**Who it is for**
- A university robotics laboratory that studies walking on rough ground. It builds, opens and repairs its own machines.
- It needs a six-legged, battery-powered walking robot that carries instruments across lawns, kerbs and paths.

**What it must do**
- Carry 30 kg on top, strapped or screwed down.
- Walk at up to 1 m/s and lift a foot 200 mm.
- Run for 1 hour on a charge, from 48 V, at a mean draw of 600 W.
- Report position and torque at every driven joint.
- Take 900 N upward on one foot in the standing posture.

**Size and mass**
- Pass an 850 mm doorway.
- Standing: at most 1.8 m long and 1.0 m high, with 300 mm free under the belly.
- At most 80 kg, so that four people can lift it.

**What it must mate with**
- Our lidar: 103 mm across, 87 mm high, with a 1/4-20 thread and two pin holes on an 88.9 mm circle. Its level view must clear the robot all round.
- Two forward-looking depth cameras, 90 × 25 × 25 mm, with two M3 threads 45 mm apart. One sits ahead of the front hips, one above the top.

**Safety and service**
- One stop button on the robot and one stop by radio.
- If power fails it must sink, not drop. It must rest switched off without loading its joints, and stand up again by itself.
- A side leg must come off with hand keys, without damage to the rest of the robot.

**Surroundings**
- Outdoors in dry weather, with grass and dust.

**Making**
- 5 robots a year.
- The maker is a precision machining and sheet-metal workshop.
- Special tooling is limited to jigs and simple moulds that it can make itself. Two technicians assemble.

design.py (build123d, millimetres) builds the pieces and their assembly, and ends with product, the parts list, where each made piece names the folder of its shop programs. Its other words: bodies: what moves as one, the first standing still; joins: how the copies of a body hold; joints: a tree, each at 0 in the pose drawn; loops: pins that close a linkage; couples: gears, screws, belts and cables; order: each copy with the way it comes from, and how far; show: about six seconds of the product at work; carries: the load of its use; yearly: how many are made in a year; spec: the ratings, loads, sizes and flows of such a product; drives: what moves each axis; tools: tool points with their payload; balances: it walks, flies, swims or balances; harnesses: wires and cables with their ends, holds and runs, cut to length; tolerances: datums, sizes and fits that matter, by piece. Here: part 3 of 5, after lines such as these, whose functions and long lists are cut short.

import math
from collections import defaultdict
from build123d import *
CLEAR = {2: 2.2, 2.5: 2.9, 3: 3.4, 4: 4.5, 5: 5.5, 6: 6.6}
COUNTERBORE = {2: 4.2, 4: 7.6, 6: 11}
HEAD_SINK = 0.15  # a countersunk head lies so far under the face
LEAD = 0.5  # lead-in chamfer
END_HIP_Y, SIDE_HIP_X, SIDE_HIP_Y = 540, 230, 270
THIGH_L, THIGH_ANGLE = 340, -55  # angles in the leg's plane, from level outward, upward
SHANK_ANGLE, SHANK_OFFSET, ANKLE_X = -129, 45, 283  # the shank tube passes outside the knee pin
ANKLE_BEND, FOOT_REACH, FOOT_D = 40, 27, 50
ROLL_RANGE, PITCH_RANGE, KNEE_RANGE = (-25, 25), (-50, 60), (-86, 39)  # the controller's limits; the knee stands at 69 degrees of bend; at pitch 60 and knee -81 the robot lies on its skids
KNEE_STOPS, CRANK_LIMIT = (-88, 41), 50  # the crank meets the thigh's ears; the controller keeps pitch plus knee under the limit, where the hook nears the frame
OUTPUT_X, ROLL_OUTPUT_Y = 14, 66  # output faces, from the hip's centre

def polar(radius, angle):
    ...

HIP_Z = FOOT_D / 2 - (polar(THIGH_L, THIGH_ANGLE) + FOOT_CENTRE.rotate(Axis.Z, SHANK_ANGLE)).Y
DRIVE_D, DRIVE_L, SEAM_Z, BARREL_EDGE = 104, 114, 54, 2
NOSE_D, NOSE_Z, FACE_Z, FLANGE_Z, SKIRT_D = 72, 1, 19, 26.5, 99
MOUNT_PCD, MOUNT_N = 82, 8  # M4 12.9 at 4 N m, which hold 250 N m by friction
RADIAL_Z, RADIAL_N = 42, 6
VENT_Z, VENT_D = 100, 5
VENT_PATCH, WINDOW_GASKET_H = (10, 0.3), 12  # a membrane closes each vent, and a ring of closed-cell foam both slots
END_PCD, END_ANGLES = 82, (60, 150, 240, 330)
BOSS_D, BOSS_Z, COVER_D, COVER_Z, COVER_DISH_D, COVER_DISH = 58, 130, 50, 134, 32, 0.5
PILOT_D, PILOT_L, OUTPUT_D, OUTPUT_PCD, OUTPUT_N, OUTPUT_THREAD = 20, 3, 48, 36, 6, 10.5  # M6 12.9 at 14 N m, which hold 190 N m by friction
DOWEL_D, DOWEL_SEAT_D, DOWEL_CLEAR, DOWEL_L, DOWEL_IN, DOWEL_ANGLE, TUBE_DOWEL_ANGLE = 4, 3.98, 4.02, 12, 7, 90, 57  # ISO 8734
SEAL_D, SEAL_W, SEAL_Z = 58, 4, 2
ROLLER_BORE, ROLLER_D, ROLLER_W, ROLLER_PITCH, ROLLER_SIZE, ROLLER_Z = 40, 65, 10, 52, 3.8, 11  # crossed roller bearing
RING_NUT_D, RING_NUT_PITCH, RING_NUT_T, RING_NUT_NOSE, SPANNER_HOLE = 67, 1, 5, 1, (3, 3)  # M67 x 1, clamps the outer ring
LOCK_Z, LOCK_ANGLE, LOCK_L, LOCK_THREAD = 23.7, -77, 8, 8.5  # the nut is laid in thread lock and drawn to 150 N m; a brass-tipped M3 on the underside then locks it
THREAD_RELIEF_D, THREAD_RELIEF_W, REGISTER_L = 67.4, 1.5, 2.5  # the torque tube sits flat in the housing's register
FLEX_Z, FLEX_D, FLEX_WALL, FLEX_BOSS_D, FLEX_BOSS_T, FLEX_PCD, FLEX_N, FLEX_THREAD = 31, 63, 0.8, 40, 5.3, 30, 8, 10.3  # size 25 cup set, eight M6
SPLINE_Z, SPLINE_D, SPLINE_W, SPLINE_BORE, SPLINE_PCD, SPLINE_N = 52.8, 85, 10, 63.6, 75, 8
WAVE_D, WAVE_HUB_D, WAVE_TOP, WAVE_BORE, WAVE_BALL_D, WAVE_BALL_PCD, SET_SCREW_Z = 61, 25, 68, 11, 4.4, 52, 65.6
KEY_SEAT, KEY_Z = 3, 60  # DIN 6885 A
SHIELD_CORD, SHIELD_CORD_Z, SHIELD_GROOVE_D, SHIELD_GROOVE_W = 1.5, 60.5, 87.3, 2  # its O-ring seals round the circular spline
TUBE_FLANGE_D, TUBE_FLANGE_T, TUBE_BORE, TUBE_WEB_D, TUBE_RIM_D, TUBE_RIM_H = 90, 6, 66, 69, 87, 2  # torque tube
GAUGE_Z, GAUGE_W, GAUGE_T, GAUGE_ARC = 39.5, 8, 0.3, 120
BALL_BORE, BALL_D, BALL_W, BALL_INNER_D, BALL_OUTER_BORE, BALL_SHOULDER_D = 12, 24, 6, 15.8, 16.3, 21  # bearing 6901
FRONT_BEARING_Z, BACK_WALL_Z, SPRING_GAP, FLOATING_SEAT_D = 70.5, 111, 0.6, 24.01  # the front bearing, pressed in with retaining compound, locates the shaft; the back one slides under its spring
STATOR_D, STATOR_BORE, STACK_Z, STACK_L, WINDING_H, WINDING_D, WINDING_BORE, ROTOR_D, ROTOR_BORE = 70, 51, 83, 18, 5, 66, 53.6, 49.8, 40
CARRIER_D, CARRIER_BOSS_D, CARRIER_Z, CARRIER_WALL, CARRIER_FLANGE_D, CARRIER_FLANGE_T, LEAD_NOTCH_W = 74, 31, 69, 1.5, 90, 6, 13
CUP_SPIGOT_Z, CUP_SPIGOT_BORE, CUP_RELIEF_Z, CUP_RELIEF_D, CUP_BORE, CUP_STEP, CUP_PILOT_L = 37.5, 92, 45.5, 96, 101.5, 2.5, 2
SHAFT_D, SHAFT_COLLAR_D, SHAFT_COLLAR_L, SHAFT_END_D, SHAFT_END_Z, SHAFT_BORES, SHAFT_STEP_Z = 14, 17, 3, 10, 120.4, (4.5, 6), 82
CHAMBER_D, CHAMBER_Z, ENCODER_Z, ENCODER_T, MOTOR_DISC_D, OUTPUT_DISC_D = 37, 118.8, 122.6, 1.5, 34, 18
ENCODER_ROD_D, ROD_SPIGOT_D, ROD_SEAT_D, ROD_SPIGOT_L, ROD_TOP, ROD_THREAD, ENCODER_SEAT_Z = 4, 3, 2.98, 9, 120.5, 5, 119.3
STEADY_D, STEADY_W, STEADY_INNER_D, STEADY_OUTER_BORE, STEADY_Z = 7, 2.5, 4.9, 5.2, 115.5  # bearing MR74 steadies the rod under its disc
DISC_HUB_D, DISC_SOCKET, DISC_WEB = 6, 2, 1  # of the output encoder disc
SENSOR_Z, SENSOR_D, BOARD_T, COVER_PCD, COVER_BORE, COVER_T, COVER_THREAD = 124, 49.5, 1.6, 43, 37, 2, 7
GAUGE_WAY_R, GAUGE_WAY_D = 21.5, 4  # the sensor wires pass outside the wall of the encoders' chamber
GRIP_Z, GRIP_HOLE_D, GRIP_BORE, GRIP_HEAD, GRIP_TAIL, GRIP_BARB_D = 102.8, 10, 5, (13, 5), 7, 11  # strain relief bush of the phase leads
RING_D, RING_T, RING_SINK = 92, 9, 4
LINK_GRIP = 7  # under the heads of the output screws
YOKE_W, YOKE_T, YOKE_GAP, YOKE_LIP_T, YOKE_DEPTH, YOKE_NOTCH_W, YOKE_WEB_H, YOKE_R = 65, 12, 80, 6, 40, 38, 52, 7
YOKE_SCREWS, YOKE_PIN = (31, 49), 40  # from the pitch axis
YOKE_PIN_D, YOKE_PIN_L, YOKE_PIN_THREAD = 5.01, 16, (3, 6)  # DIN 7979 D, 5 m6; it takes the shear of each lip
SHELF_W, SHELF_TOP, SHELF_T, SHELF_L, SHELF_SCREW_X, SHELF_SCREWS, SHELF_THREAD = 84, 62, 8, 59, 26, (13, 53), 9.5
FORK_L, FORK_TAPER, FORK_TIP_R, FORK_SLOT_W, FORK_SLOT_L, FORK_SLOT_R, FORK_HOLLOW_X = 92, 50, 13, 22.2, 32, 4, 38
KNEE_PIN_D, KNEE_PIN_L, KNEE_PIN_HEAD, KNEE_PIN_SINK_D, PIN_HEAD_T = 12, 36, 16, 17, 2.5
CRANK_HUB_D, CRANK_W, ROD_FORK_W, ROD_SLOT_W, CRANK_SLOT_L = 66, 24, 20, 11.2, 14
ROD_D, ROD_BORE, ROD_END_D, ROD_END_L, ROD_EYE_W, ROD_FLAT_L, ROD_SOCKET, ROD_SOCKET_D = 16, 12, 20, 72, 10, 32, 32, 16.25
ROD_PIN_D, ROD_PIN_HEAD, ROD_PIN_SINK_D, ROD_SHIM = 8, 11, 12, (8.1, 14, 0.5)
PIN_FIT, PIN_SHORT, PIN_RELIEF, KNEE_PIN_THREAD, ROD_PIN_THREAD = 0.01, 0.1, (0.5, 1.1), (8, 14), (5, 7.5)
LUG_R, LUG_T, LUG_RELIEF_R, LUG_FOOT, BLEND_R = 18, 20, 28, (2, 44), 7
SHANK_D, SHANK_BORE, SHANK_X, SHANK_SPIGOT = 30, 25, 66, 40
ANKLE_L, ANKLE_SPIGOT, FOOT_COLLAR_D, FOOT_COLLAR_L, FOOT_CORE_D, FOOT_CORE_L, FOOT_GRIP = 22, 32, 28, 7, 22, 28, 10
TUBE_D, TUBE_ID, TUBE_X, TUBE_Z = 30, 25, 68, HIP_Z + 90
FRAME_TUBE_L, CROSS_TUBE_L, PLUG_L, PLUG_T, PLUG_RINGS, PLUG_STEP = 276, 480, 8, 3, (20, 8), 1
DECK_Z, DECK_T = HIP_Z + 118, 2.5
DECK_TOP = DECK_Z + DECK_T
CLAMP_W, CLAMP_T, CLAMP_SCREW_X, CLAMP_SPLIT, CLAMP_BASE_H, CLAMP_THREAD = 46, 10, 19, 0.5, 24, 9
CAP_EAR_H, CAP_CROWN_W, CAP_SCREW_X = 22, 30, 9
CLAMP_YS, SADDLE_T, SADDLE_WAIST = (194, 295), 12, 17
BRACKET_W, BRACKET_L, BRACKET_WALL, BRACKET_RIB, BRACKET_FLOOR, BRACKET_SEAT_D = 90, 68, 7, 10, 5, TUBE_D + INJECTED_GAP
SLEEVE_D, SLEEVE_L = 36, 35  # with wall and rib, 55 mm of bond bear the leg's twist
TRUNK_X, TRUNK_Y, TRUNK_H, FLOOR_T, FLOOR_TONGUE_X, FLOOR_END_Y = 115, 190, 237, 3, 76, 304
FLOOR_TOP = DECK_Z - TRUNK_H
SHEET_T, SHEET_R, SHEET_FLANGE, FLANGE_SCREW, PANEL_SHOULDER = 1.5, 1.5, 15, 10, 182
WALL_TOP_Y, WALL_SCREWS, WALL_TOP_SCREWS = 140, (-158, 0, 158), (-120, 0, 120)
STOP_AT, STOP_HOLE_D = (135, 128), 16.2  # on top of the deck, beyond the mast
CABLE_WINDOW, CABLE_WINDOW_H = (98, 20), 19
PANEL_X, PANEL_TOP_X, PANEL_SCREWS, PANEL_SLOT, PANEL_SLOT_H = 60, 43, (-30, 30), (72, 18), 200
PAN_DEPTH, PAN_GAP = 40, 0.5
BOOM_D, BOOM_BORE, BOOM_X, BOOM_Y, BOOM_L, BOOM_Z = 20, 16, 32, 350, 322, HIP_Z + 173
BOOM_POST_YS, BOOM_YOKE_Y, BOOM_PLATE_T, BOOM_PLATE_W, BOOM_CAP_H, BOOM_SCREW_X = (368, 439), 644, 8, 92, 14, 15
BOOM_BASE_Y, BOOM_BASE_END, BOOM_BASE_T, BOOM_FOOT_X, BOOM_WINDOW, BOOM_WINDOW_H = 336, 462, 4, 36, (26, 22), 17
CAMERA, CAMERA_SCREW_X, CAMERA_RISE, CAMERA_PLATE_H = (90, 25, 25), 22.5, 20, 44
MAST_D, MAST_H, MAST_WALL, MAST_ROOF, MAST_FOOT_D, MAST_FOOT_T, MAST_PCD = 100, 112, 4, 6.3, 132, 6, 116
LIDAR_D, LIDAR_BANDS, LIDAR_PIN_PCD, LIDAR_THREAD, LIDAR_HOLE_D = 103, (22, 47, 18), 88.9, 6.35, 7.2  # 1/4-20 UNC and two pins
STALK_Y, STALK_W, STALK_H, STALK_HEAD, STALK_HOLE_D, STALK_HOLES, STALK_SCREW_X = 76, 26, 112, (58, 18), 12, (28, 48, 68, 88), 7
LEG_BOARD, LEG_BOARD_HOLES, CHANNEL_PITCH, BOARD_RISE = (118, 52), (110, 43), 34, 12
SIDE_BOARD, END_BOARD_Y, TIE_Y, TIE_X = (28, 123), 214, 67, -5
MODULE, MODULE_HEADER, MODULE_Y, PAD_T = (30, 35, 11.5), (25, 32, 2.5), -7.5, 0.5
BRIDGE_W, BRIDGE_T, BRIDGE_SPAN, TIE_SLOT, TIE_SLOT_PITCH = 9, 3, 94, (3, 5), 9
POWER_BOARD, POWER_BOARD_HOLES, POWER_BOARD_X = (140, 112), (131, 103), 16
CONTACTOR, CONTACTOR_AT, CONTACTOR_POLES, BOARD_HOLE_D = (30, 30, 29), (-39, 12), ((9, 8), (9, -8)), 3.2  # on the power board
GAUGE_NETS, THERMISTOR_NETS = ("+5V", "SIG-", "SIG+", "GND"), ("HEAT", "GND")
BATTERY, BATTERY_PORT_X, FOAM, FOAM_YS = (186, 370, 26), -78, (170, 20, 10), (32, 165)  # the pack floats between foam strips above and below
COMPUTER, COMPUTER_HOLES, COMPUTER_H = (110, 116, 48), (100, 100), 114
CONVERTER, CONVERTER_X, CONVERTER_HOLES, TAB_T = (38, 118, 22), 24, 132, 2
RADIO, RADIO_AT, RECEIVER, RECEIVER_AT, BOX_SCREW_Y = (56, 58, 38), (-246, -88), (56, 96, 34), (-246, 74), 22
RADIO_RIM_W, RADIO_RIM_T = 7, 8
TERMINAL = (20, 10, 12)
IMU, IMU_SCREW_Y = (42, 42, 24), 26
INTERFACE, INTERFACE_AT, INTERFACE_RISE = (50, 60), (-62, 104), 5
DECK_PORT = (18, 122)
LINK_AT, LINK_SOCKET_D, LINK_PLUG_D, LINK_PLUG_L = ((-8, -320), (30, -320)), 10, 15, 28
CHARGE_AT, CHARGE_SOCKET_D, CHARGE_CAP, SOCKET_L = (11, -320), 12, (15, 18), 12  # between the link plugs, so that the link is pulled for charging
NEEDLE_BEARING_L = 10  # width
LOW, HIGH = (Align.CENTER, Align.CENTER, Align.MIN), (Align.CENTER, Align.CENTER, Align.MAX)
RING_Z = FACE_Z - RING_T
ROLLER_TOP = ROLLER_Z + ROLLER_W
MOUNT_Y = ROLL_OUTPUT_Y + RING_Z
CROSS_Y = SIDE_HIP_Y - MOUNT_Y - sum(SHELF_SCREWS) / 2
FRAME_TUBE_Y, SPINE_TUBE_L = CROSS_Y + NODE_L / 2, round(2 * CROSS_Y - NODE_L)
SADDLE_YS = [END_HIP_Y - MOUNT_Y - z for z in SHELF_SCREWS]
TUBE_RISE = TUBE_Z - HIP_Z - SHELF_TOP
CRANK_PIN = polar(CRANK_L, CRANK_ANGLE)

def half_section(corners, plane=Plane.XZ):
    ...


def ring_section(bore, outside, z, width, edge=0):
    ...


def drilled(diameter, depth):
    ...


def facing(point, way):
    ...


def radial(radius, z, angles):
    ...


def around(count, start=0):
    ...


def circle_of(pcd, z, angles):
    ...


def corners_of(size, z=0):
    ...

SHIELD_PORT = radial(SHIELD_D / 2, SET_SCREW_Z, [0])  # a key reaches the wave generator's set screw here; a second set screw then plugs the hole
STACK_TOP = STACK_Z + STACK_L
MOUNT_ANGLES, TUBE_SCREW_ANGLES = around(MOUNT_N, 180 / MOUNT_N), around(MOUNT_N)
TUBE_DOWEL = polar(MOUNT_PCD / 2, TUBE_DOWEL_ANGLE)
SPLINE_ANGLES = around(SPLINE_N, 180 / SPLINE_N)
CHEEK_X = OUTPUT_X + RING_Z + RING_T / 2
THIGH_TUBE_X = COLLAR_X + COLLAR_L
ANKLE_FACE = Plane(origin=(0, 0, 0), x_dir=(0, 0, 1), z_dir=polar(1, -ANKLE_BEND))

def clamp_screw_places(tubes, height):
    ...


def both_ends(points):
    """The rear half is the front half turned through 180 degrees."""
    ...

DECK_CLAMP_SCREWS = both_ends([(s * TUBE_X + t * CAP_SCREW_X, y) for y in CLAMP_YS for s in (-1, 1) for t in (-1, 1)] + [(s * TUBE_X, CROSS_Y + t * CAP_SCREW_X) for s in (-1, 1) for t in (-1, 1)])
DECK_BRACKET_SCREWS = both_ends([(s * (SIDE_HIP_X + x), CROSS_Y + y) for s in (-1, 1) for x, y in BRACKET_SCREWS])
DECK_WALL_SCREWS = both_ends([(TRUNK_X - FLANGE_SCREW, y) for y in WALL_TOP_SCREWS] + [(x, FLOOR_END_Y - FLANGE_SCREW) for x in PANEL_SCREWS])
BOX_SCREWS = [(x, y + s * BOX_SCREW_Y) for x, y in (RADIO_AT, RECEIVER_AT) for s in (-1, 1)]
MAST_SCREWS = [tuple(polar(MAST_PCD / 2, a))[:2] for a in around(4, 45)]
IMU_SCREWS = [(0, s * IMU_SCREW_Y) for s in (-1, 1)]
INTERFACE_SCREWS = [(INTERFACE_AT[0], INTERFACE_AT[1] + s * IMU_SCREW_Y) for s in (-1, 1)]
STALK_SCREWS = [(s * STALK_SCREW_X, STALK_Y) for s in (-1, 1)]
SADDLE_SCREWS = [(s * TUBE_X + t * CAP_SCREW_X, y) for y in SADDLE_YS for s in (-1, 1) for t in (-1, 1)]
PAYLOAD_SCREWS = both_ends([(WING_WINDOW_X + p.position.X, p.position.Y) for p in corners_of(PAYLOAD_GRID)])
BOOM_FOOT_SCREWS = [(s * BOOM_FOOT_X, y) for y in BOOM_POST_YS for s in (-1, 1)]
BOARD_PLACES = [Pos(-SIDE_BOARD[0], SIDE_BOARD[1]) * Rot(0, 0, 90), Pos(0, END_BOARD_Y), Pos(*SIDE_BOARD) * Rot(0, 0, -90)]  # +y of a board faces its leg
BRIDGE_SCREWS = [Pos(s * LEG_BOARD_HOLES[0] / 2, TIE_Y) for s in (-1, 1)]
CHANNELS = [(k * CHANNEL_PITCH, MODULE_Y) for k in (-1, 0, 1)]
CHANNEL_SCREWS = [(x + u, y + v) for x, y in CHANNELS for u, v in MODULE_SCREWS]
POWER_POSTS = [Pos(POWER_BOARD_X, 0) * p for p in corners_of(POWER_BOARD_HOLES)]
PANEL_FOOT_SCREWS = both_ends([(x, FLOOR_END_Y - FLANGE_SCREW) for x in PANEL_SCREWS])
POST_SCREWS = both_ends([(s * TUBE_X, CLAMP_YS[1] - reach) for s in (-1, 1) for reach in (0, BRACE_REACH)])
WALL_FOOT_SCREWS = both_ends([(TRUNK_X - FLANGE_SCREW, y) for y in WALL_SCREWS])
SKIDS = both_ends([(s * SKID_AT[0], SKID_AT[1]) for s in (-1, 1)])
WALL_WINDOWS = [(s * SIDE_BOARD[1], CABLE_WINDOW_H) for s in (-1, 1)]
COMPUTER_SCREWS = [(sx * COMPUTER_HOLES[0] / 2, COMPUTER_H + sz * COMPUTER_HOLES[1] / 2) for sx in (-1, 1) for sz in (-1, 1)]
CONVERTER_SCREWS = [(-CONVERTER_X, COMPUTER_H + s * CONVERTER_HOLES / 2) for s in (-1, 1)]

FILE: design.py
def make_motor_disc():
    with BuildPart() as disc:
        revolve(half_section([(SHAFT_END_D, ENCODER_SEAT_Z, 0.2), (MOTOR_DISC_D, ENCODER_SEAT_Z), (MOTOR_DISC_D, ENCODER_Z), (OUTPUT_DISC_D + 3, ENCODER_Z), (OUTPUT_DISC_D + 3, SHAFT_END_Z), (SHAFT_END_D, SHAFT_END_Z)]), Axis.Z)
    return disc.part


def make_output_encoder_disc():
    under, mouth, seat = ENCODER_Z - ENCODER_T, ROD_TOP - DISC_SOCKET, ROD_TOP + DISC_WEB
    with BuildPart() as disc:
        revolve(half_section([(ENCODER_ROD_D + PIN_FIT, mouth, 0.3), (DISC_HUB_D, mouth), (DISC_HUB_D, under), (OUTPUT_DISC_D, under), (OUTPUT_DISC_D, ENCODER_Z), (COUNTERBORE[2], ENCODER_Z),
                              (COUNTERBORE[2], seat), (CLEAR[2], seat), (CLEAR[2], ROD_TOP), (ENCODER_ROD_D + PIN_FIT, ROD_TOP)]), Axis.Z)
    return disc.part


def case(size, radius):
    """The rounded case of a bought unit, standing on z = 0."""
    with BuildSketch() as plan:
        RectangleRounded(size[0], size[1], radius)
    extrude(plan.sketch, amount=size[2])


def make_contactor():
    with BuildPart() as contactor:
        case(CONTACTOR, 2)
    return contactor.part


def make_battery():
    with BuildPart() as battery:
        case(BATTERY, 6)
        chamfer(battery.edges().group_by(Axis.Z)[0], 2)
        with Locations((BATTERY_PORT_X, 0, BATTERY[2])):  # XT60 socket
            Box(10, 18, 8, align=LOW)
    return battery.part


PORTS = {"power": (-38, -36), "bus": (0, -36), "link": (36, -36), "a": (-36, 10), "b": (0, 10), "c": (36, 10)}


def make_computer():
    with BuildPart() as computer:
        case(COMPUTER, 4)
        with Locations([(s * COMPUTER[0] / 2, 0, z) for s in (-1, 1) for z in range(14, 44, 6)]):  # cooling ribs
            Box(6, COMPUTER[1], 3, mode=Mode.SUBTRACT)
        with Locations([(x, y, COMPUTER[2]) for x, y in PORTS.values()]):
            Box(18, 16, 1, align=LOW)
        with Locations([p * Rot(180, 0, 0) for p in corners_of(COMPUTER_HOLES)]):
            drilled(3, 7)
    return computer.part


def make_tabbed_unit(size, screw_y):
    """The converter and the inertial unit: a case with a screw tab at each end."""
    with BuildPart() as unit:
        case(size, 3)
        case((size[0], 2 * screw_y + 10, TAB_T), 3)
        with GridLocations(0, 2 * screw_y, 1, 2):
            Hole(CLEAR[3] / 2)
    return unit.part


def make_hung_box(size):
    """The data radio and the stop receiver, which hang under the deck."""
    with BuildPart() as box:
        case(size, 4)
        fillet(box.edges().group_by(Axis.Z)[0], 2)
        with Locations([(0, s * BOX_SCREW_Y, size[2]) for s in (-1, 1)]):
            drilled(3, 7)
    return box.part


def make_radio_bezel():
    """The pale frame round the radio's outer face."""
    with BuildPart() as bezel:
        with Locations(((RADIO_RIM_T - RADIO[0]) / 2 - 1, 0, RADIO[2])):
            Box(RADIO_RIM_T, RADIO[1] + 2 * RADIO_RIM_W, RADIO[2] + RADIO_RIM_W, align=HIGH)
            fillet(bezel.edges().filter_by(Axis.X).group_by(Axis.Z)[0], 3)
            Box(RADIO_RIM_T, *RADIO[1:], align=HIGH, mode=Mode.SUBTRACT)
    return bezel.part


def make_interface_board():
    with BuildPart() as board:
        with Locations((0, 0, INTERFACE_RISE)):
            Box(*INTERFACE, BOARD_T, align=LOW)
            with GridLocations(INTERFACE[0] - 10, 0, 2, 1):  # sockets
                Box(10, 18, 7, align=LOW)
        with GridLocations(0, 2 * IMU_SCREW_Y, 1, 2):
            Cylinder(3, INTERFACE_RISE, align=LOW)
            Hole(CLEAR[3] / 2)
    return board.part


def make_camera():
    """Its back on z = 0, with two M3 45 mm apart."""
    with BuildPart() as camera:
        with BuildSketch():
            SlotOverall(CAMERA[0], CAMERA[1])
        extrude(amount=CAMERA[2])
        fillet(camera.edges().group_by(Axis.Z)[0], 3)
        with Locations([(x, 0, CAMERA[2]) for x in (-32, -17, 11, 32)]):  # lenses and projector
            drilled(9, 1)
        with Locations([facing((s * CAMERA_SCREW_X, 0, 0), (0, 0, -1)) for s in (-1, 1)]):
            drilled(3, 5)
    return camera.part


def make_lidar_base():
    with BuildPart() as base:
        Cylinder(LIDAR_D / 2, LIDAR_BANDS[0], align=LOW)
        with Locations(radial(LIDAR_D / 2 + 6, LIDAR_BANDS[0] / 2, [-90])):  # cable gland
            Cylinder(6, 12, align=HIGH)
        with Locations(Rot(180, 0, 0)):
            drilled(LIDAR_THREAD, 9)
            with PolarLocations(LIDAR_PIN_PCD / 2, 2):
                drilled(DOWEL_D + 0.2, 6)
    return base.part


def make_lidar_cap():
    with BuildPart() as cap:
        Cylinder(LIDAR_D / 2, LIDAR_BANDS[2], align=LOW)
        fillet(cap.edges().group_by(Axis.Z)[-1], 4)
    return cap.part


def make_stop_button():
    with BuildPart() as button:  # collar, threaded body and contact block
        revolve(half_section([(0, -28), (15, -28), (15, -9.5), (16, -9.5), (16, 0), (20, 0), (20, 5, 1), (13.4, 5), (13.4, 0), (0, 0)]), Axis.Z)
    return button.part


def make_stop_head():
    with BuildPart() as head:
        revolve(half_section([(0, 4), (13.2, 4), (13.2, 13), (30, 13, 1), (30, 27), (0, 27)]), Axis.Z)
        fillet(head.edges().group_by(Axis.Z)[-1], 7)
    return head.part


def make_link_socket():
    with BuildPart() as socket:
        revolve(half_section([(0, -SOCKET_L), (LINK_SOCKET_D, -SOCKET_L), (LINK_SOCKET_D, 0), (LINK_PLUG_D, 0), (LINK_PLUG_D, 3), (5.5, 3), (5.5, -9), (0, -9)]), Axis.Z)
    return socket.part


def make_charge_socket():
    cap, high = CHARGE_CAP
    with BuildPart() as socket:  # with its dust cap on
        revolve(half_section([(0, -SOCKET_L), (CHARGE_SOCKET_D, -SOCKET_L), (CHARGE_SOCKET_D, 0), (cap, 0), (cap, 3), (CHARGE_SOCKET_D, 3), (CHARGE_SOCKET_D, 5), (cap, 5), (cap, high, 2), (0, high)]), Axis.Z)
    return socket.part


def make_link_plug():
    with BuildPart() as plug:
        revolve(half_section([(0, -11), (5.5, -11, 1), (5.5, 0), (LINK_PLUG_D, 0), (LINK_PLUG_D, LINK_PLUG_L - 8), (LINK_SOCKET_D, LINK_PLUG_L), (0, LINK_PLUG_L)]), Axis.Z)
    return plug.part


def make_strain_gauge():
    with BuildPart() as gauge:
        revolve(ring_section(TUBE_WEB_D + 0.06, TUBE_WEB_D + 2 * GAUGE_T, GAUGE_Z - GAUGE_W / 2, GAUGE_W), Axis.Z, GAUGE_ARC)
    return gauge.part


# ======== Where each copy goes, what it moves with, and in what order
PLACES, BODIES = defaultdict(list), defaultdict(list, frame=[])
JOINS, JOINTS, LOOPS, COUPLES, DRIVES, ORDER, HARNESSES = [], [], [], [], [], [], []
UP, DOWN, HERE, FLIP = (0, 0, 1), (0, 0, -1), Location(), Rot(180, 0, 0)
PATCHED_SCREWS = ("Button screw M3x6", "Button screw M3x8", "Cap screw M3x12", "Lidar screw")  # they touch plastics that liquid thread lock would crack
UPRIGHT = Plane.XZ.location  # a clamp's y is up, its tubes run along y


def point(frame, *xyz):
    return [round(v, 3) for v in (frame * Pos(*xyz)).position]


def way(frame, *xyz):
    return [round(v, 6) for v in (frame * Pos(*xyz)).position - frame.position]


class Bench:
    """One assembly on the bench: it places copies in its own coordinates and notes the steps."""

    def __init__(self, frame=HERE, body="frame", name=None):
        self.frame, self.body, self.name, self.steps = frame, body, name, [] if name else ORDER

    def copy(self, piece, place=HERE, body=None):
        if " screw" in piece:
            piece += ", nylon patch" if piece in PATCHED_SCREWS else ", thread lock"
        PLACES[piece].append(self.frame * place)
        BODIES[body or self.body].append(f"{piece}-{len(PLACES[piece])}")
        return BODIES[body or self.body][-1]

    def step(self, copies, source=UP, travel=40):
        route = {"path": [way(self.frame, *move) for move in source]} if isinstance(source[0], tuple) else {"from": way(self.frame, *source), "travel": travel}
        self.steps.append({"put": copies, **route} if self.steps else {"put": copies})
        return list(copies)

    def put(self, piece, place=HERE, source=UP, travel=40, body=None, **joins):
        name = self.step([self.copy(piece, place, body)], source, travel)[0]
        JOINS.extend([name, other, how] for how, other in joins.items())
        return name

    def several(self, piece, places, source=UP, travel=40, body=None):
        return self.step([self.copy(piece, p, body) for p in places], source, travel)

    def screws(self, piece, places, body=None):
        return self.several(piece, places, way(places[0], *UP), float(piece.rpartition("x")[2]) + 2, body)

    def bearing(self, kind, place, source, outer, inner, travel=40):
        return self.step([self.copy(f"{kind} outer ring", place, outer), self.copy(f"{kind} inner ring", place, inner)], source, travel)

    def fit(self, other, source=UP, travel=60):
        self.steps.append({"group": other.name, "steps": other.steps})
        self.steps.append({"put": ["@" + other.name], "from": way(self.frame, *source), "travel": travel})


def at_height(points, z, turn=HERE):
    return [Pos(x, y, z) * turn for x, y in points]


def hinge(name, on, moves, frame, span=None, **more):
    JOINTS.append({"name": name, "type": "hinge", "on": on, "moves": moves, "at": point(frame, 0, 0, 0), "axis": way(frame, *UP), **({"range": list(span)} if span else {}), **more})


RATIO, RATED_TORQUE, PEAK_TORQUE, JOINT_SPEED = 80, 75, 178, 225  # 1.25 N m at 3000 rpm, through the reducer at 75 %; the peak is the reducer's, at 21 A
DRIVE_PARTS = {}


def build_motor_half(name, frame, fixed, rotor, output):
    """Cup, motor and wave generator are built and run on the bench, and come off the gear half as one."""
    spindle = Bench(frame, rotor, name + " spindle")
    shaft = spindle.put("Motor shaft")
    magnets = spindle.put("Motor rotor", Pos(0, 0, STACK_Z), glue=spindle.put("Rotor hub", travel=45, glue=shaft))
    back = spindle.bearing("Ball bearing", Pos(0, 0, BACK_WALL_Z), UP, fixed, rotor, 15)
    steady = spindle.bearing("Rod bearing", Pos(0, 0, STEADY_Z), UP, rotor, output, 10)
    motor = Bench(frame, fixed, name + " motor")
    carrier = motor.put("Stator carrier")
    front = motor.bearing("Ball bearing", Pos(0, 0, FRONT_BEARING_Z), UP, fixed, rotor, 45)
    stator, windings = motor.step([motor.copy("Motor stator", Pos(0, 0, STACK_Z)), motor.copy("Motor windings")])
    motor.fit(spindle)  # pressed against a sleeve under the front bearing's inner ring
    shield = Bench(frame, fixed, name + " shield")
    shield.put("Grease shield", glue=carrier)
    shield.put("Shield O-ring", Pos(0, 0, SHIELD_CORD_Z), DOWN, 5)
    motor.fit(shield, DOWN, 20)
    motor.put("Key", Plane.ZX.offset(KEY_SEAT).location * Pos(KEY_Z, 0), (0, 1, 0), 10, rotor)
    wave = motor.put("Wave generator", HERE, DOWN, 20, rotor)
    motor.screws("Set screw M4x6", radial(WAVE_BORE / 2 + 6, SET_SCREW_Z, [0]), rotor)
    motor.screws("Set screw M4x6", SHIELD_PORT)
    half = Bench(frame, fixed, name + " motor half")
    cup = half.put("Motor cup")
    for angle in around(2):
        half.put("Vent membrane", Pos(0, 0, VENT_Z) * Rot(0, 0, angle), [tuple(polar(-15, angle)), (0, 0, -75)], glue=cup)
    half.put("Wave spring", Pos(0, 0, BACK_WALL_Z + BALL_W), DOWN, 85)
    half.fit(motor, DOWN, 90)  # into the warmed cup, on two guide studs, with its leads drawn through ahead of it
    half.screws("Button screw M4x10", circle_of(END_PCD, DRIVE_L, END_ANGLES))
    grip = half.put("Strain relief bush", radial(DRIVE_D / 2, GRIP_Z, [-90])[0], (0, -1, 0), 10, snap=cup)
    half.put("Motor encoder disc", travel=15, body=rotor, glue=shaft)
    JOINS.extend([[stator, carrier, "glue"], [carrier, cup, "press"], [front[0], carrier, "press"], [front[1], shaft, "press"], [back[1], shaft, "press"], [steady[0], shaft, "press"]])
    DRIVE_PARTS[name] = dict(frame=frame, fixed=fixed, stator=stator, magnets=magnets, windings=windings, cup=cup, carrier=carrier, grip=grip, wave=wave)
    return half

def build_drive(name, frame, fixed, output, angle):
    """One drive at frame, its output turned to angle."""
    rotor, turned = name + " rotor", Rot(0, 0, angle)
    drive = Bench(frame, fixed, name + " drive")
    housing = drive.put("Drive housing")
    drive.put("Output seal", Pos(0, 0, SEAL_Z), DOWN, 10, press=housing)  # drawn as fitted, without its oversize
    drive.bearing("Crossed roller bearing", Pos(0, 0, ROLLER_Z), UP, fixed, output, 45)
    drive.put("Ring nut", glue=housing)
    drive.several(f"Set screw M3x{LOCK_L}", radial(RING_NUT_D / 2 + LOCK_L, LOCK_Z, [LOCK_ANGLE]), tuple(polar(1, LOCK_ANGLE)), 22)
    hub = drive.put("Output hub", turned, DOWN, 30, output)
    drive.put("Dowel", turned * Pos(polar(OUTPUT_PCD / 2, DOWEL_ANGLE)) * Pos(0, 0, DOWEL_IN - DOWEL_L), DOWN, 12, output, press=hub)
    sensor = Bench(frame, fixed, name + " torque sensor")
    tube = sensor.put("Torque tube")
    gauge = sensor.put("Strain gauge bridge", Rot(0, 0, 90 - GAUGE_ARC / 2), (0, 1, 0), 50, glue=tube)
    drive.fit(sensor, UP, 35)
    JOINS.append([tube, housing, "press"])
    drive.screws("Cap screw M4x10", [p * FLIP for p in circle_of(MOUNT_PCD, FACE_Z + RING_SINK + 0.3, TUBE_SCREW_ANGLES)])
    drive.put("Dowel", Pos(TUBE_DOWEL) * Pos(0, 0, FACE_Z + LEAD), DOWN, 35, press=housing)
    drive.put("Window gasket", Pos(0, 0, (FLANGE_Z + REGISTER_L + CUP_SPIGOT_Z - WINDOW_GASKET_H) / 2), UP, 30)
    drive.put("Bearing shim", Pos(0, 0, ROLLER_TOP), body=output)
    feeler = Bench(frame * turned, output, name + " output disc")
    feeler.put("Encoder rod", travel=12, press=feeler.put("Output disc"))
    drive.fit(feeler, UP, 40)
    flexspline = drive.put("Flexspline", turned, UP, 95, output)
    drive.screws("Cap screw M6x20", circle_of(FLEX_PCD, FLEX_Z + FLEX_BOSS_T, around(FLEX_N, angle + 180 / FLEX_N)), output)
    drive.put("Circular spline", travel=70)
    drive.screws("Cap screw M4x16", circle_of(SPLINE_PCD, SPLINE_Z + SPLINE_W, SPLINE_ANGLES))
    drive.fit(build_motor_half(name, frame, fixed, rotor, output), UP, 85)
    for place in radial(DRIVE_D / 2 - HEAD_SINK, RADIAL_Z, around(RADIAL_N)):
        drive.screws("Sunk screw M3x6", [place])
    drive.put("Output encoder disc", travel=15, body=output)
    drive.screws("Cap screw M2x5", [Pos(0, 0, ROD_TOP + DISC_WEB)], output)
    board = drive.put("Sensor board", Pos(0, 0, SENSOR_Z), travel=10)
    drive.put("Encoder cover", travel=10)
    drive.screws("Button screw M2.5x16", circle_of(COVER_PCD, COVER_Z, around(2)))
    hinge(rotor, fixed, rotor, frame)
    DRIVE_PARTS[name].update(gauge=gauge, tube=tube, board=board, flexspline=flexspline)
    return drive


def add_ring(drive, piece, turn=0):
    ring = drive.put(piece, Pos(0, 0, RING_Z) * Rot(0, 0, turn), DOWN, 70)
    drive.screws("Cap screw M4x12", [p * FLIP for p in circle_of(MOUNT_PCD, RING_Z + RING_SINK, MOUNT_ANGLES)])
    return ring


def screw_output(drive, angle, body):
    drive.screws("Cap screw M6x16", [p * FLIP for p in circle_of(OUTPUT_PCD, -LINK_GRIP, around(OUTPUT_N, angle))], body)


ALONG = Rot(0, 90, 0)  # a tube's axis along x
THIGH_TUBE_L, SHANK_TUBE_L, ROD_TUBE_L = THIGH_L - FORK_L - THIGH_TUBE_X, ANKLE_X - ANKLE_L - SHANK_X, THIGH_L - 2 * (ROD_END_L - ROD_SOCKET)


def build_leg(name, centre):
    """A whole leg; centre is the hip, with +y outward. Thigh, pushrod and shank cure on a flat plate with ground pins through their bores, which sets length and twist."""
    hip, thigh, crank, rod, shank = (f"{name} {link}" for link in ("hip", "thigh", "crank", "rod", "shank"))
    plane = centre * Plane.YZ.location
    roll_frame = centre * Plane.XZ.offset(ROLL_OUTPUT_Y).location
    thigh_frame = plane * Rot(0, 0, THIGH_ANGLE)
    rod_frame = plane * Pos(CRANK_PIN) * Rot(0, 0, THIGH_ANGLE)
    knee = Pos(polar(THIGH_L, THIGH_ANGLE))

    roll = build_drive(name + " roll", roll_frame, "frame", hip, 0)
    add_ring(roll, "Roll mount")
    yoke = roll.put("Hip yoke", Rot(0, 180, 0), DOWN, 10, hip)
    screw_output(roll, 0, hip)

    upper = Bench(thigh_frame, thigh, thigh)
    tube = upper.put("Thigh tube", Pos(THIGH_TUBE_X, 0) * ALONG, (1, 0, 0), 50, glue=upper.put("Thigh root"))
    upper.put("Knee fork", Pos(THIGH_L, 0), (1, 0, 0), 50, glue=tube)
    pitch = build_drive(name + " pitch", plane * Pos(0, 0, OUTPUT_X), hip, thigh, THIGH_ANGLE)
    add_ring(pitch, "Hip cheek")
    pitch.fit(upper, DOWN, 20)
    screw_output(pitch, THIGH_ANGLE, thigh)

    bend = build_drive(name + " knee", plane * Rot(0, 180, 0) * Pos(0, 0, OUTPUT_X), hip, crank, 0)
    add_ring(bend, "Hip cheek", 180)
    bend.put("Black crank" if name in ("rear left", "rear right") else "Crank", Pos(0, 0, -OUTPUT_X) * Rot(0, 180, 0), DOWN, 15, crank)
    screw_output(bend, 0, crank)

    lower = Bench(plane * knee * Rot(0, 0, SHANK_ANGLE), shank, shank)
    lever = lower.put("Knee lever")
    tube = lower.put("Shank tube", Pos(SHANK_X, SHANK_OFFSET) * ALONG, (1, 0, 0), 45, glue=lever)
    lower.put("Ankle", Pos(ANKLE_X, SHANK_OFFSET), (1, 0, 0), glue=tube)
    sole, toe = Pos(ANKLE_X, SHANK_OFFSET) * ANKLE_FACE.location, tuple(polar(1, -ANKLE_BEND))
    core = lower.put("Foot core", sole, toe, 15)
    lower.step([lower.copy("Cap screw M6x20", sole * Pos(0, 0, FOOT_GRIP))], toe, 50)
    lower.put("Foot ball", sole * Pos(0, 0, FOOT_REACH), toe, glue=core)
    for side in (HERE, FLIP):
        lower.put("Knee bush", side * Pos(0, 0, LUG_T / 2), way(side, *UP), 15, press=lever)

    link = Bench(rod_frame, rod, rod)
    tube = link.put("Pushrod tube", Pos(ROD_END_L - ROD_SOCKET, 0) * ALONG)
    for end, pinned in ((HERE, crank), (Pos(THIGH_L, 0) * Rot(0, 0, 180), shank)):
        eye = link.put("Rod end", end, way(end, -1, 0, 0), glue=tube)
        seat = end * Pos(0, 0, -NEEDLE_BEARING_L / 2)
        cup, _ = link.step([link.copy("Needle bearing cup", seat), link.copy("Needle bearing needles", seat)], UP, 15)
        JOINS.append([cup, eye, "press"])
        for side in (HERE, FLIP):
            link.put("Rod shim", end * side * Pos(0, 0, ROD_SLOT_W / 2 - ROD_SHIM[2]), way(side, *UP), 10, pinned)

    leg = Bench(plane, hip, name + " leg")
    leg.fit(roll)
    leg.fit(pitch, UP)
    leg.fit(bend, DOWN)
    for side in (-1, 1):
        lip = side * (YOKE_GAP / 2 + YOKE_LIP_T)
        leg.screws("Cap screw M4x16", [facing((-u, lip, s * CHEEK_X), (0, side, 0)) for u in YOKE_SCREWS for s in (-1, 1)])
        for s in (1, -1):
            leg.put("Pull dowel", facing((-YOKE_PIN, lip, s * CHEEK_X), (0, side, 0)), (0, side, 0), YOKE_PIN_L + 2, press=yoke)
    leg.fit(lower, tuple(polar(1, THIGH_ANGLE)), 45)
    leg.put("Knee pin", knee * Pos(0, 0, KNEE_PIN_L / 2), UP, 45, thigh)
    leg.screws("Button screw M8x12", [knee * FLIP * Pos(0, 0, KNEE_PIN_L / 2)], thigh)
    leg.fit(link, tuple(polar(1, THIGH_ANGLE + 90)), 35)
    for pin, body in ((Pos(CRANK_PIN), crank), (knee * Pos(CRANK_PIN), shank)):
        leg.put("Rod pin", pin * Pos(0, 0, ROD_FORK_W / 2), UP, 28, body)
        leg.screws("Button screw M5x6", [pin * FLIP * Pos(0, 0, ROD_FORK_W / 2)], body)

    hinge(name + " roll", "frame", hip, roll_frame, ROLL_RANGE)
    hinge(name + " pitch", hip, thigh, plane * Pos(0, 0, OUTPUT_X), PITCH_RANGE, after={name + " knee": CRANK_LIMIT - PITCH_RANGE[1]})
    hinge(name + " knee", thigh, shank, plane * knee, KNEE_RANGE)
    hinge(crank, hip, crank, plane * Pos(0, 0, -OUTPUT_X), (PITCH_RANGE[0] + KNEE_RANGE[0], CRANK_LIMIT))
    hinge(rod, crank, rod, rod_frame)
    LOOPS.append({"between": [rod, shank], "at": point(rod_frame, THIGH_L, 0, 0), "axis": way(plane, *UP)})
    for axis, turns, ratio in ((" roll", name + " roll", -RATIO), (" pitch", name + " pitch", -RATIO), (" knee", crank, RATIO)):
        parts = DRIVE_PARTS[name + axis]
        COUPLES.append({"follows": name + axis + " rotor", "drive": turns, "ratio": ratio, "between": [parts["wave"], parts["flexspline"]], "unit": True})
        DRIVES.append({"joint": name + axis, "by": [parts["stator"], parts["magnets"]], "rated": RATED_TORQUE, "peak": PEAK_TORQUE, "speed": JOINT_SPEED, "brake": False,
                       **({"with": name + " pitch"} if axis == " knee" else {})})
    return leg


HALVES = {"front": HERE, "rear": Rot(0, 0, 180)}
LEG_NAMES = {"front": ("front left", "front centre", "front right"), "rear": ("rear right", "rear centre", "rear left")}
HIPS = [Pos(-SIDE_HIP_X, SIDE_HIP_Y, HIP_Z), Pos(0, END_HIP_Y, HIP_Z), Pos(SIDE_HIP_X, SIDE_HIP_Y, HIP_Z)]
PANEL_PLACE = Pos(0, FLOOR_END_Y, FLOOR_TOP)
WALL_PLACE = Pos(TRUNK_X, 0, FLOOR_TOP) * Rot(0, 0, -90)
COMPUTER_PLACE = PANEL_PLACE * Pos(0, -SHEET_T, COMPUTER_H) * UPRIGHT
CONVERTER_PLACE = Pos(CONVERTER_X, -FLOOR_END_Y, FLOOR_TOP + COMPUTER_H) * UPRIGHT
STOP_PLACE = Pos(*STOP_AT, DECK_TOP)
FORWARD = Plane(origin=(0, 0, 0), x_dir=(-1, 0, 0), z_dir=(0, 1, 0)).location
BOOM_CAMERA = Pos(0, BOOM_Y + BOOM_L, BOOM_Z + CAMERA_RISE) * FORWARD
STALK_CAMERA = Pos(0, STALK_Y + BOOM_PLATE_T / 2, DECK_TOP + STALK_H) * FORWARD
PAN_Z = FLOOR_TOP - FLOOR_T - PAN_DEPTH
BATTERY_Z = PAN_Z + (PAN_DEPTH - BATTERY[2]) / 2
LEG_PARTS = {}


def clinch(bench, sheet, places, piece="Clinch nut"):
    for place in places:
        bench.put(piece, place, way(place, *UP), 6, press=sheet)


def flange_nuts(below, above):
    """Walls and panels are screwed from outside, so that each comes off by itself."""
    return [Pos(x, -FLANGE_SCREW, SHEET_T) for x in below] + [Pos(x, -FLANGE_SCREW, TRUNK_H - SHEET_T) * FLIP for x in above]


def build_trunk(robot):
    robot.put("Floor plate", Pos(0, 0, FLOOR_TOP - FLOOR_T))
    robot.several("Skid post", at_height(SKIDS, PAN_Z), DOWN, 10)
    robot.screws("Sunk screw M4x12", at_height(SKIDS, FLOOR_TOP - HEAD_SINK))
    robot.several("Board standoff", [Pos(0, 0, FLOOR_TOP) * p for p in POWER_POSTS], UP, 10)
    power = Bench(Pos(POWER_BOARD_X, 0, FLOOR_TOP + BOARD_RISE), name="power board")
    power.put("Contactor", Pos(*CONTACTOR_AT, BOARD_T), solder=power.put("Power board"))
    robot.fit(power)
    robot.screws("Button screw M3x6", [Pos(0, 0, FLOOR_TOP + BOARD_RISE + BOARD_T) * p for p in POWER_POSTS])
    for end, half in HALVES.items():
        for name, place in zip(LEG_NAMES[end], BOARD_PLACES):
            bay = Bench(half * Pos(0, 0, FLOOR_TOP) * place)
            bay.several("Board standoff", corners_of(LEG_BOARD_HOLES), UP, 10)
            stack = Bench(bay.frame, name=name + " board")
            board = stack.put("Leg board", Pos(0, 0, BOARD_RISE))
            modules = stack.several("Servo amplifier", at_height(CHANNELS, BOARD_RISE - MODULE[2]), DOWN, 10)
            pads = stack.several("Thermal pad", at_height(CHANNELS, BOARD_RISE - MODULE[2] - PAD_T), DOWN, 10)
            JOINS.extend([[m, board, "solder"] for m in modules] + [[p, m, "glue"] for p, m in zip(pads, modules)])  # the pads stick by their own tack
            bay.fit(stack, UP, 30)
            bay.screws("Button screw M3x8", at_height(CHANNEL_SCREWS, -FLOOR_T, FLIP))
            bay.screws("Button screw M3x6", corners_of(LEG_BOARD_HOLES, BOARD_RISE + BOARD_T))
            LEG_PARTS[name] = dict(frame=bay.frame, board=board, bridge=bay.put("Tie bridge", Pos(0, TIE_Y)))
            bay.screws("Button screw M3x6", [p * Pos(0, 0, BRIDGE_T) for p in BRIDGE_SCREWS])
        robot.several("Braced post", [half * Plane(origin=(s * TUBE_X, CLAMP_YS[1], FLOOR_TOP), x_dir=(0, -1, 0), z_dir=(-1, 0, 0)).location for s in (-1, 1)])
    robot.screws("Cap screw M4x12", at_height(POST_SCREWS, FLOOR_TOP - FLOOR_T, FLIP))
    for end, half in HALVES.items():
        bulkhead = Bench(half * PANEL_PLACE, name=end + " bulkhead")
        panel = bulkhead.put("End panel")
        clinch(bulkhead, panel, flange_nuts(PANEL_SCREWS, PANEL_SCREWS))
        bulkhead.put("Window trim", Pos(0, 0, CABLE_WINDOW_H) * FORWARD, (0, 1, 0), 8)
        if end == "rear":
            bulkhead.put("Slot trim", Pos(0, 0, PANEL_SLOT_H) * FORWARD, (0, 1, 0), 8)
            clinch(bulkhead, panel, [Pos(x, -SHEET_T, z) * UPRIGHT for x, z in CONVERTER_SCREWS])
            bulkhead.put("Converter", bulkhead.frame.inverse() * CONVERTER_PLACE, (0, 1, 0))
            bulkhead.screws("Button screw M3x6", [Pos(x, TAB_T, z) * FORWARD for x, z in CONVERTER_SCREWS])
        bulkhead.put("Vision computer" if end == "front" else "Motion computer", PANEL_PLACE.inverse() * COMPUTER_PLACE, (0, -1, 0))
        bulkhead.screws("Button screw M3x6", [Pos(x, 0, z) * FORWARD for x, z in COMPUTER_SCREWS])
        robot.fit(bulkhead, way(half, 0, 1, 0))
        side = Bench(half * WALL_PLACE, name="right wall" if end == "front" else "left wall")
        clinch(side, side.put("Side wall"), flange_nuts(WALL_SCREWS, WALL_TOP_SCREWS))
        side.several("Window trim", [Pos(x, 0, z) * FORWARD for x, z in WALL_WINDOWS], (0, 1, 0), 8)
        robot.fit(side, way(half, 1, 0, 0), 20)
    robot.screws("Button screw M3x6", at_height(PANEL_FOOT_SCREWS + WALL_FOOT_SCREWS, FLOOR_TOP - FLOOR_T, FLIP))


def add_caps(bench, places):
    caps = bench.several("Clamp cap", places)
    bench.screws("Cap screw M4x30", [place * p for place in places for p in clamp_screw_places([0], CAP_EAR_H)])
    return caps


def build_spine():
    """The bonded frame: it carries the legs' bending, so that the deck only bears what stands on it. It cures screwed to a flat plate with the deck's holes."""
    spine, nodes, tubes = Bench(Pos(0, 0, TUBE_Z), name="spine"), {}, {}
    for end, half in HALVES.items():
        jig = Bench(half * spine.frame, name=end + " frame")
        cross = jig.put("Cross tube", Pos(-CROSS_TUBE_L / 2, CROSS_Y) * ALONG)
        nodes[end] = [jig.put("Frame node", Pos(s * TUBE_X, CROSS_Y) * Rot(0, 0, 90) * UPRIGHT, (s, 0, 0), CROSS_TUBE_L / 2, glue=cross) for s in (-1, 1)]
        tubes[end] = [jig.put("Frame tube", Pos(s * TUBE_X, FRAME_TUBE_Y) * FORWARD, (0, 1, 0), 50, glue=node) for s, node in zip((-1, 1), nodes[end])]
        for s, tube in zip((-1, 1), tubes[end]):
            jig.put("Tube plug", Pos(s * TUBE_X, FRAME_TUBE_Y + FRAME_TUBE_L) * FORWARD, (0, 1, 0), 12, glue=tube)
            jig.put("Hip bracket", Pos(s * SIDE_HIP_X, CROSS_Y, -TUBE_RISE) * Rot(0, 0, 90 - 90 * s), (s, 0, 0), BRACKET_W + SLEEVE_L, glue=cross)
        spine.fit(jig, (0, -1, 0), 50)
        if end == "front":
            middle = spine.several("Spine tube", [Pos(s * TUBE_X, -SPINE_TUBE_L / 2) * FORWARD for s in (-1, 1)], (0, -1, 0), 50)
    JOINS.extend([tube, node, "glue"] for tube, node in zip(middle + middle[::-1], nodes["front"] + nodes["rear"]))
    return spine, tubes


def build_frame(robot):
    inner, outer = ([Pos(s * TUBE_X, y, TUBE_Z) * UPRIGHT for s in (-1, 1)] for y in CLAMP_YS)
    bases = {end: Bench(half).several("Clamp base", outer) for end, half in HALVES.items()}
    robot.several("Cap screw M4x12", at_height(both_ends([(s * TUBE_X, CLAMP_YS[1]) for s in (-1, 1)]), TUBE_Z + 4 - CLAMP_BASE_H))
    spine, tubes = build_spine()
    robot.fit(spine)
    for end, half in HALVES.items():
        bench = Bench(half)
        bases[end] += [bench.put("Clamp base", place, [(0, 0, -20), (0, 30, 0), (s * 360, 0, 0)]) for s, place in zip((-1, 1), inner)]
        caps = add_caps(bench, outer + inner)
        for name, hip in zip(LEG_NAMES[end], HIPS):
            leg = build_leg(name, half * hip)
            top = Bench(half * hip * Pos(0, -MOUNT_Y, SHELF_TOP))
            screws = [(s * SHELF_SCREW_X, -z) for s in (-1, 1) for z in SHELF_SCREWS]
            if hip.position.X:
                bench.fit(leg, DOWN, 20)
                top.several("Cap screw M5x12", at_height(screws, BRACKET_FLOOR), UP, 70)
            else:
                top.steps = leg.steps
                saddles = top.several("Saddle", [Pos(0, -z, TUBE_RISE) * UPRIGHT for z in SHELF_SCREWS])
                top.screws("Cap screw M5x25", at_height(screws, SADDLE_WAIST))
                bench.fit(leg, DOWN, 20)
                caps += add_caps(bench, [Pos(s * TUBE_X, y, TUBE_Z) * UPRIGHT for y in SADDLE_YS for s in (-1, 1)])
        JOINS.extend([[c, t, "clamp"] for c, t in zip(bases[end] + caps, tubes[end] * 6)] + [[s, t, "clamp"] for s in saddles for t in tubes[end]])
    robot.fit(build_boom())
    robot.screws("Button screw M4x10", at_height(SADDLE_SCREWS, DECK_Z + BOOM_BASE_T))


def build_boom():
    boom = Bench(name="camera boom")
    boom.put("Boom base", Pos(0, 0, DECK_Z))
    stations = [Pos(0, y, BOOM_Z) * UPRIGHT for y in (*BOOM_POST_YS, BOOM_YOKE_Y)]
    halves = boom.several("Boom post", stations[:2])
    boom.screws("Button screw M4x10", at_height(BOOM_FOOT_SCREWS, DECK_Z, FLIP))
    tubes = boom.several("Boom tube", [Pos(s * BOOM_X, BOOM_Y, BOOM_Z) * FORWARD for s in (-1, 1)])
    halves = halves + [boom.put("Boom yoke", stations[2], DOWN)] + boom.several("Boom cap", [p * Rot(0, 0, 180) for p in stations])
    boom.screws("Cap screw M4x20", [Pos(s * BOOM_SCREW_X, y, BOOM_Z + BOOM_CAP_H) for y in (*BOOM_POST_YS, BOOM_YOKE_Y) for s in (-1, 1)])
    plate = boom.put("Camera plate", Pos(0, BOOM_Y + BOOM_L - BOOM_PLATE_T / 2, BOOM_Z) * UPRIGHT, (0, 1, 0))
    JOINS.extend([[h, t, "clamp"] for h in halves for t in tubes] + [[plate, t, "glue"] for t in tubes])
    add_camera(boom, BOOM_CAMERA)
    return boom


def add_camera(bench, place):
    bench.put("Depth camera", place, (0, 1, 0))
    bench.screws("Cap screw M3x12", [place * Pos(s * CAMERA_SCREW_X, 0, -BOOM_PLATE_T) * FLIP for s in (-1, 1)])


def build_deck(robot):
    deck = Bench(name="deck")
    sheet = deck.put("Deck", Pos(0, 0, DECK_Z))
    clinch(deck, sheet, at_height(MAST_SCREWS + IMU_SCREWS + INTERFACE_SCREWS, DECK_Z, FLIP))
    clinch(deck, sheet, at_height(PAYLOAD_SCREWS, DECK_Z, FLIP), "Payload clinch nut")
    deck.screws("Button screw M5x6", at_height(PAYLOAD_SCREWS, DECK_TOP))
    deck.several("Deck grommet", at_height(both_ends([DECK_PORT]), DECK_TOP), UP, 10)
    deck.put("Camera stalk", Pos(0, STALK_Y, DECK_TOP) * UPRIGHT)
    deck.screws("Button screw M4x10", at_height(STALK_SCREWS, DECK_Z, FLIP))
    add_camera(deck, STALK_CAMERA)
    deck.put("Inertial unit", Pos(0, 0, DECK_TOP))
    deck.screws("Button screw M3x6", at_height(IMU_SCREWS, DECK_TOP + TAB_T))
    deck.put("Lidar interface", Pos(*INTERFACE_AT, DECK_TOP))
    deck.screws("Cap screw M3x12", at_height(INTERFACE_SCREWS, DECK_TOP + INTERFACE_RISE + BOARD_T))
    deck.step([deck.copy(piece, Pos(*RADIO_AT, DECK_Z - RADIO[2])) for piece in ("Data radio", "Radio bezel")], DOWN)
    receiver = Pos(*RECEIVER_AT, DECK_Z - RECEIVER[2])
    deck.step([deck.copy("Stop receiver", receiver), deck.copy("Receiver terminal", receiver * Pos(-RECEIVER[0] / 4, -(RECEIVER[1] + TERMINAL[1]) / 2, 3))], DOWN)
    deck.screws("Button screw M3x8", at_height(BOX_SCREWS, DECK_TOP))
    sockets = deck.several("Link socket", at_height(LINK_AT, DECK_TOP), UP, 20)
    deck.several("Link socket nut", at_height(LINK_AT, DECK_Z, FLIP * Rot(0, 0, 90)), DOWN, 15)
    deck.put("Charge socket", Pos(*CHARGE_AT, DECK_TOP), UP, 20)
    deck.put("Charge socket nut", Pos(*CHARGE_AT, DECK_Z) * FLIP * Rot(0, 0, 90), DOWN, 15)
    deck.step([deck.copy("Emergency stop button", STOP_PLACE), deck.copy("Emergency stop head", STOP_PLACE)], UP, 32)
    deck.put("Emergency stop nut", Pos(*STOP_AT, DECK_Z) * FLIP, DOWN, 30)
    robot.fit(deck)
    robot.screws("Button screw M4x10", at_height(DECK_CLAMP_SCREWS, DECK_TOP))
    robot.screws("Cap screw M3x8", at_height(DECK_BRACKET_SCREWS + DECK_WALL_SCREWS, DECK_TOP))

    tower = Bench(Pos(0, 0, DECK_TOP + MAST_H), name="lidar mast")
    mast = tower.put("Mast", Pos(0, 0, -MAST_H))
    JOINS.extend([d, mast, "glue"] for d in tower.several("Dowel", circle_of(LIDAR_PIN_PCD, -DOWEL_IN, around(2)), UP, 12))
    tower.step([tower.copy("Lidar base"), tower.copy("Lidar window", Pos(0, 0, LIDAR_BANDS[0])), tower.copy("Lidar cap", Pos(0, 0, sum(LIDAR_BANDS[:2])))])
    tower.step([tower.copy("Lidar screw", Pos(0, 0, -MAST_ROOF) * FLIP)], DOWN, 20)
    robot.fit(tower)
    robot.screws("Cap screw M3x12", at_height(MAST_SCREWS, DECK_TOP + MAST_FOOT_T))
    for piece, place, socket in zip(("Red link plug", "Orange link plug"), at_height(LINK_AT, DECK_TOP + 3), sockets):
        robot.put(piece, place, UP, 15, press=socket)  # a sprung contact that pulls out by hand


def build_belly(robot):
    belly = Bench(name="belly")
    pan = belly.put("Belly pan", Pos(0, 0, PAN_Z - SHEET_T))
    buffers = belly.several("Skid buffer", at_height(SKIDS, PAN_Z - SHEET_T, FLIP), DOWN, 10)
    pack = Bench(Pos(0, 0, BATTERY_Z), name="battery")
    battery = pack.put("Battery")
    above = pack.several("Battery pad", [Pos(0, s * FOAM_YS[0], BATTERY[2]) for s in (-1, 1)])
    below = pack.several("Battery pad", [Pos(0, s * FOAM_YS[1], -FOAM[2]) for s in (-1, 1)], DOWN)
    belly.fit(pack)
    JOINS.extend([[pad, battery, "glue"] for pad in above + below] + [[soft, pan, "glue"] for soft in below + buffers])
    robot.fit(belly, DOWN)
    robot.screws("Button screw M5x10", at_height(SKIDS, PAN_Z - SHEET_T, FLIP))


for build in (build_trunk, build_frame, build_deck, build_belly):
    build(Bench())


# ======== Wiring
# 48 V, battery, 13 A mean: 20 A fuse and deck link to the power board; its contactor feeds each leg board through a 10 A fuse. The charge socket joins before the link, through a 7 A fuse.
# 48 V, logic, 1.1 A: the amplifiers' control supply, through a 2 A fuse, from the battery or from what the motors give back; it stays on through a stop.
# 12 V, converter, 8 A: motion computer 20 W, vision computer 25 W; through a 1.5 A fuse, lidar 10 W; through a 1 A fuse, the stop loop with its receiver.
# 5 V: each amplifier feeds its drive's sensor board, 150 mA; the computers feed cameras, inertial unit and radio over USB.
# Each motor: its own amplifier on the leg board, three AWG18 leads, 9 A lasting and 21 A peak. The drives have no brakes.
# Each pair of encoders (BiSS over RS-422), torque bridge and winding thermistor: that amplifier's feedback input, by a screened cable beside the motor leads.
# The amplifiers are one EtherCAT line from the motion computer. Radio stop and then stop button, in series, hold the contactor; its auxiliary contact enables the amplifiers.
# A contactor that has not opened bars the next start, through the same contact.
# Without enable, transistors on the leg boards short the motors' phases from a stored charge, also with the battery lost, so that the robot sinks slowly onto its skids.
def channel_net(net, channel):
    return net if net == "GND" else f"{net}_{channel}"


def joined(first, second):
    return first if first == second else f"{first}>{second}"


def header(board, ref, **more):
    return {"board": board, "ref": ref, **more}


def port(copy, by, frame, at, out, row=(1, 0, 0), **more):
    return {"on": copy, "by": by, "at": point(frame, *at), "out": way(frame, *out), "row": way(frame, *row), **more}


def hold(at, along, frame=HERE, **by):
    return {"at": point(frame, *at), "along": way(frame, *along), **by}


def led(frame, *points):
    return [point(frame, *p) for p in points]


def harness(name, after, ends, runs, holds=None, **conductors):
    HARNESSES.append({"name": name[0].upper() + name[1:], "after": after, "ends": ends, "holds": holds or {}, "runs": runs, **conductors})


def pair(net, plus, minus, gauge, amps):
    return [[net, f"a.{plus}", f"b.{plus}", gauge + " red", amps], ["GND", f"a.{minus}", f"b.{minus}", gauge + " black", amps]]


def ready_made(kind, diameter, amps):
    return [{"kind": kind, "d": diameter, "from": "a", "to": "b", "amps": amps}]


FLOOR, DECK, POWER = Pos(0, 0, FLOOR_TOP), Pos(0, 0, DECK_TOP), "Power board-1"
LOOM_R, FEEDBACK_D, ETHERNET_D, STOP_CABLE_D, PHASE_AMPS = 3.9, 3.8, 3.2, 4.8, 9
PAIR_R, PAIR_ANGLE, BED_ANGLE, LOOP_R, THERMISTOR_ANGLE = 38, 180, 156, 46, 60  # the plug pair inside a drive, its hold, and the slack of its lead
PAIR_AT = polar(PAIR_R, PAIR_ANGLE) + Vector(0, 0, GAUGE_Z)
CORE_COLOURS, BUS_COLOURS = ("red", "black", "yellow", "green", "white", "blue", "brown", "orange", "violet", "grey"), ("yellow", "orange", "white", "blue")
# For the left, centre and right leg of a half: each channel's drive, the free length of its loop, and its way as seen from the hip
LOOPS_OF = ((("roll", 150, [(35, -178, -112)]), ("knee", 345, [(-105, -70, -110), (-25, -132, -114), (70, -152, -106)]), ("pitch", 240, [(105, -38, -112), (62, -62, -122), (62, -108, -110)])),
            (("knee", 295, [(-112, -55, -122), (-86, -120, -140), (-46, -195, -114)]), ("roll", 105, [(-3, -200, -110)]), ("pitch", 300, [(112, -55, -122), (82, -120, -140), (36, -195, -114)])),
            (("knee", 230, [(-105, -38, -112), (-62, -56, -122), (-62, -98, -110)]), ("pitch", 340, [(105, -70, -110), (25, -125, -114), (-70, -142, -106)]), ("roll", 150, [(-35, -172, -112)])))
FORK_R, FORK_LEAN = 78, 35  # a loop that crosses the roll axis leaves its drive leaning toward the trunk

def wire_sensors(name, drive):
    """The gauge's pigtail meets the motor half's lead in a plug pair, which is joined before the halves close; silicone holds it in the torque tube's groove."""
    frame, closed, housed = drive["frame"], f"@{name} motor half", f"@{name} motor"
    colours = ("red", "white", "green", "black")

    def inline(turn, mate):
        return {"by": "PicoBlade 4", "at": point(frame, *PAIR_AT), "out": way(frame, *polar(1, PAIR_ANGLE + turn)), "row": way(frame, *UP), "mates": f"{name.capitalize()} {mate}.pair",
                "body": drive["fixed"], "after": closed}

    def round_axis(radius, *stations):
        return led(frame, *[polar(radius, angle) + Vector(0, 0, z) for angle, z in stations])

    def bridge(start, end):
        return [[net, f"{start}.{pin}", f"{end}.{pin}", f"AWG32 PTFE {colour}", 0.005] for pin, (net, colour) in enumerate(zip(GAUGE_NETS, colours), 1)]

    bed = hold(polar(TUBE_WEB_D / 2 + 1, BED_ANGLE) + Vector(0, 0, GAUGE_Z), polar(1, BED_ANGLE + 90), frame, by="glue", on=drive["tube"])
    thermistor = polar((WINDING_D + WINDING_BORE) / 4, THERMISTOR_ANGLE) + Vector(0, 0, STACK_TOP + WINDING_H)
    harness(name + " gauge wires", drive["gauge"], {"gauge": port(drive["gauge"], "lead", frame, (0, TUBE_WEB_D / 2 + GAUGE_T, GAUGE_Z), (0, 1, 0), UP, pitch=1), "pair": inline(-90, "sensor lead")},
            [["gauge", 50, *round_axis(PAIR_R + 3, (102, GAUGE_Z), (122, GAUGE_Z)), "bed", 13, "pair"]], {"bed": bed}, wires=bridge("gauge", "pair"))
    harness(name + " sensor lead", drive["stator"],
            {"pair": inline(90, "gauge wires"), "heat": port(drive["windings"], "lead", frame, thermistor, UP, pitch=1),
             "board": header(drive["board"], "J2", after=drive["board"], fitted_in_place=True)},
            [["pair", 150, *round_axis(LOOP_R, (202, 47), (200, 68), (172, 80), (140, 82), (105, 84)), "dab", 19, *led(frame, (0, 37, 105)), "fork", 21, *led(frame, (0, GAUGE_WAY_R + 0.5, 112)),
              "pot", 14, "board"], ["heat", 21, *led(frame, (7, 31, 109)), "fork"]],
            {"dab": hold((0, CARRIER_D / 2 + 0.9, 97), UP, frame, by="glue", on=drive["carrier"], after=drive["stator"]), "fork": hold((0, 28, BACK_WALL_Z - 2), (0, -1, 0), frame),
             "pot": hold((0, GAUGE_WAY_R + 0.8, SENSOR_Z - 2), UP, frame, by="glue", on=drive["cup"], after=housed)},  # silicone fills the way through the cup
            wires=bridge("pair", "board") + [[net, f"heat.{pin}", f"board.{pin + 4}", "AWG32 PTFE blue", 0.001] for pin, net in enumerate(THERMISTOR_NETS, 1)])
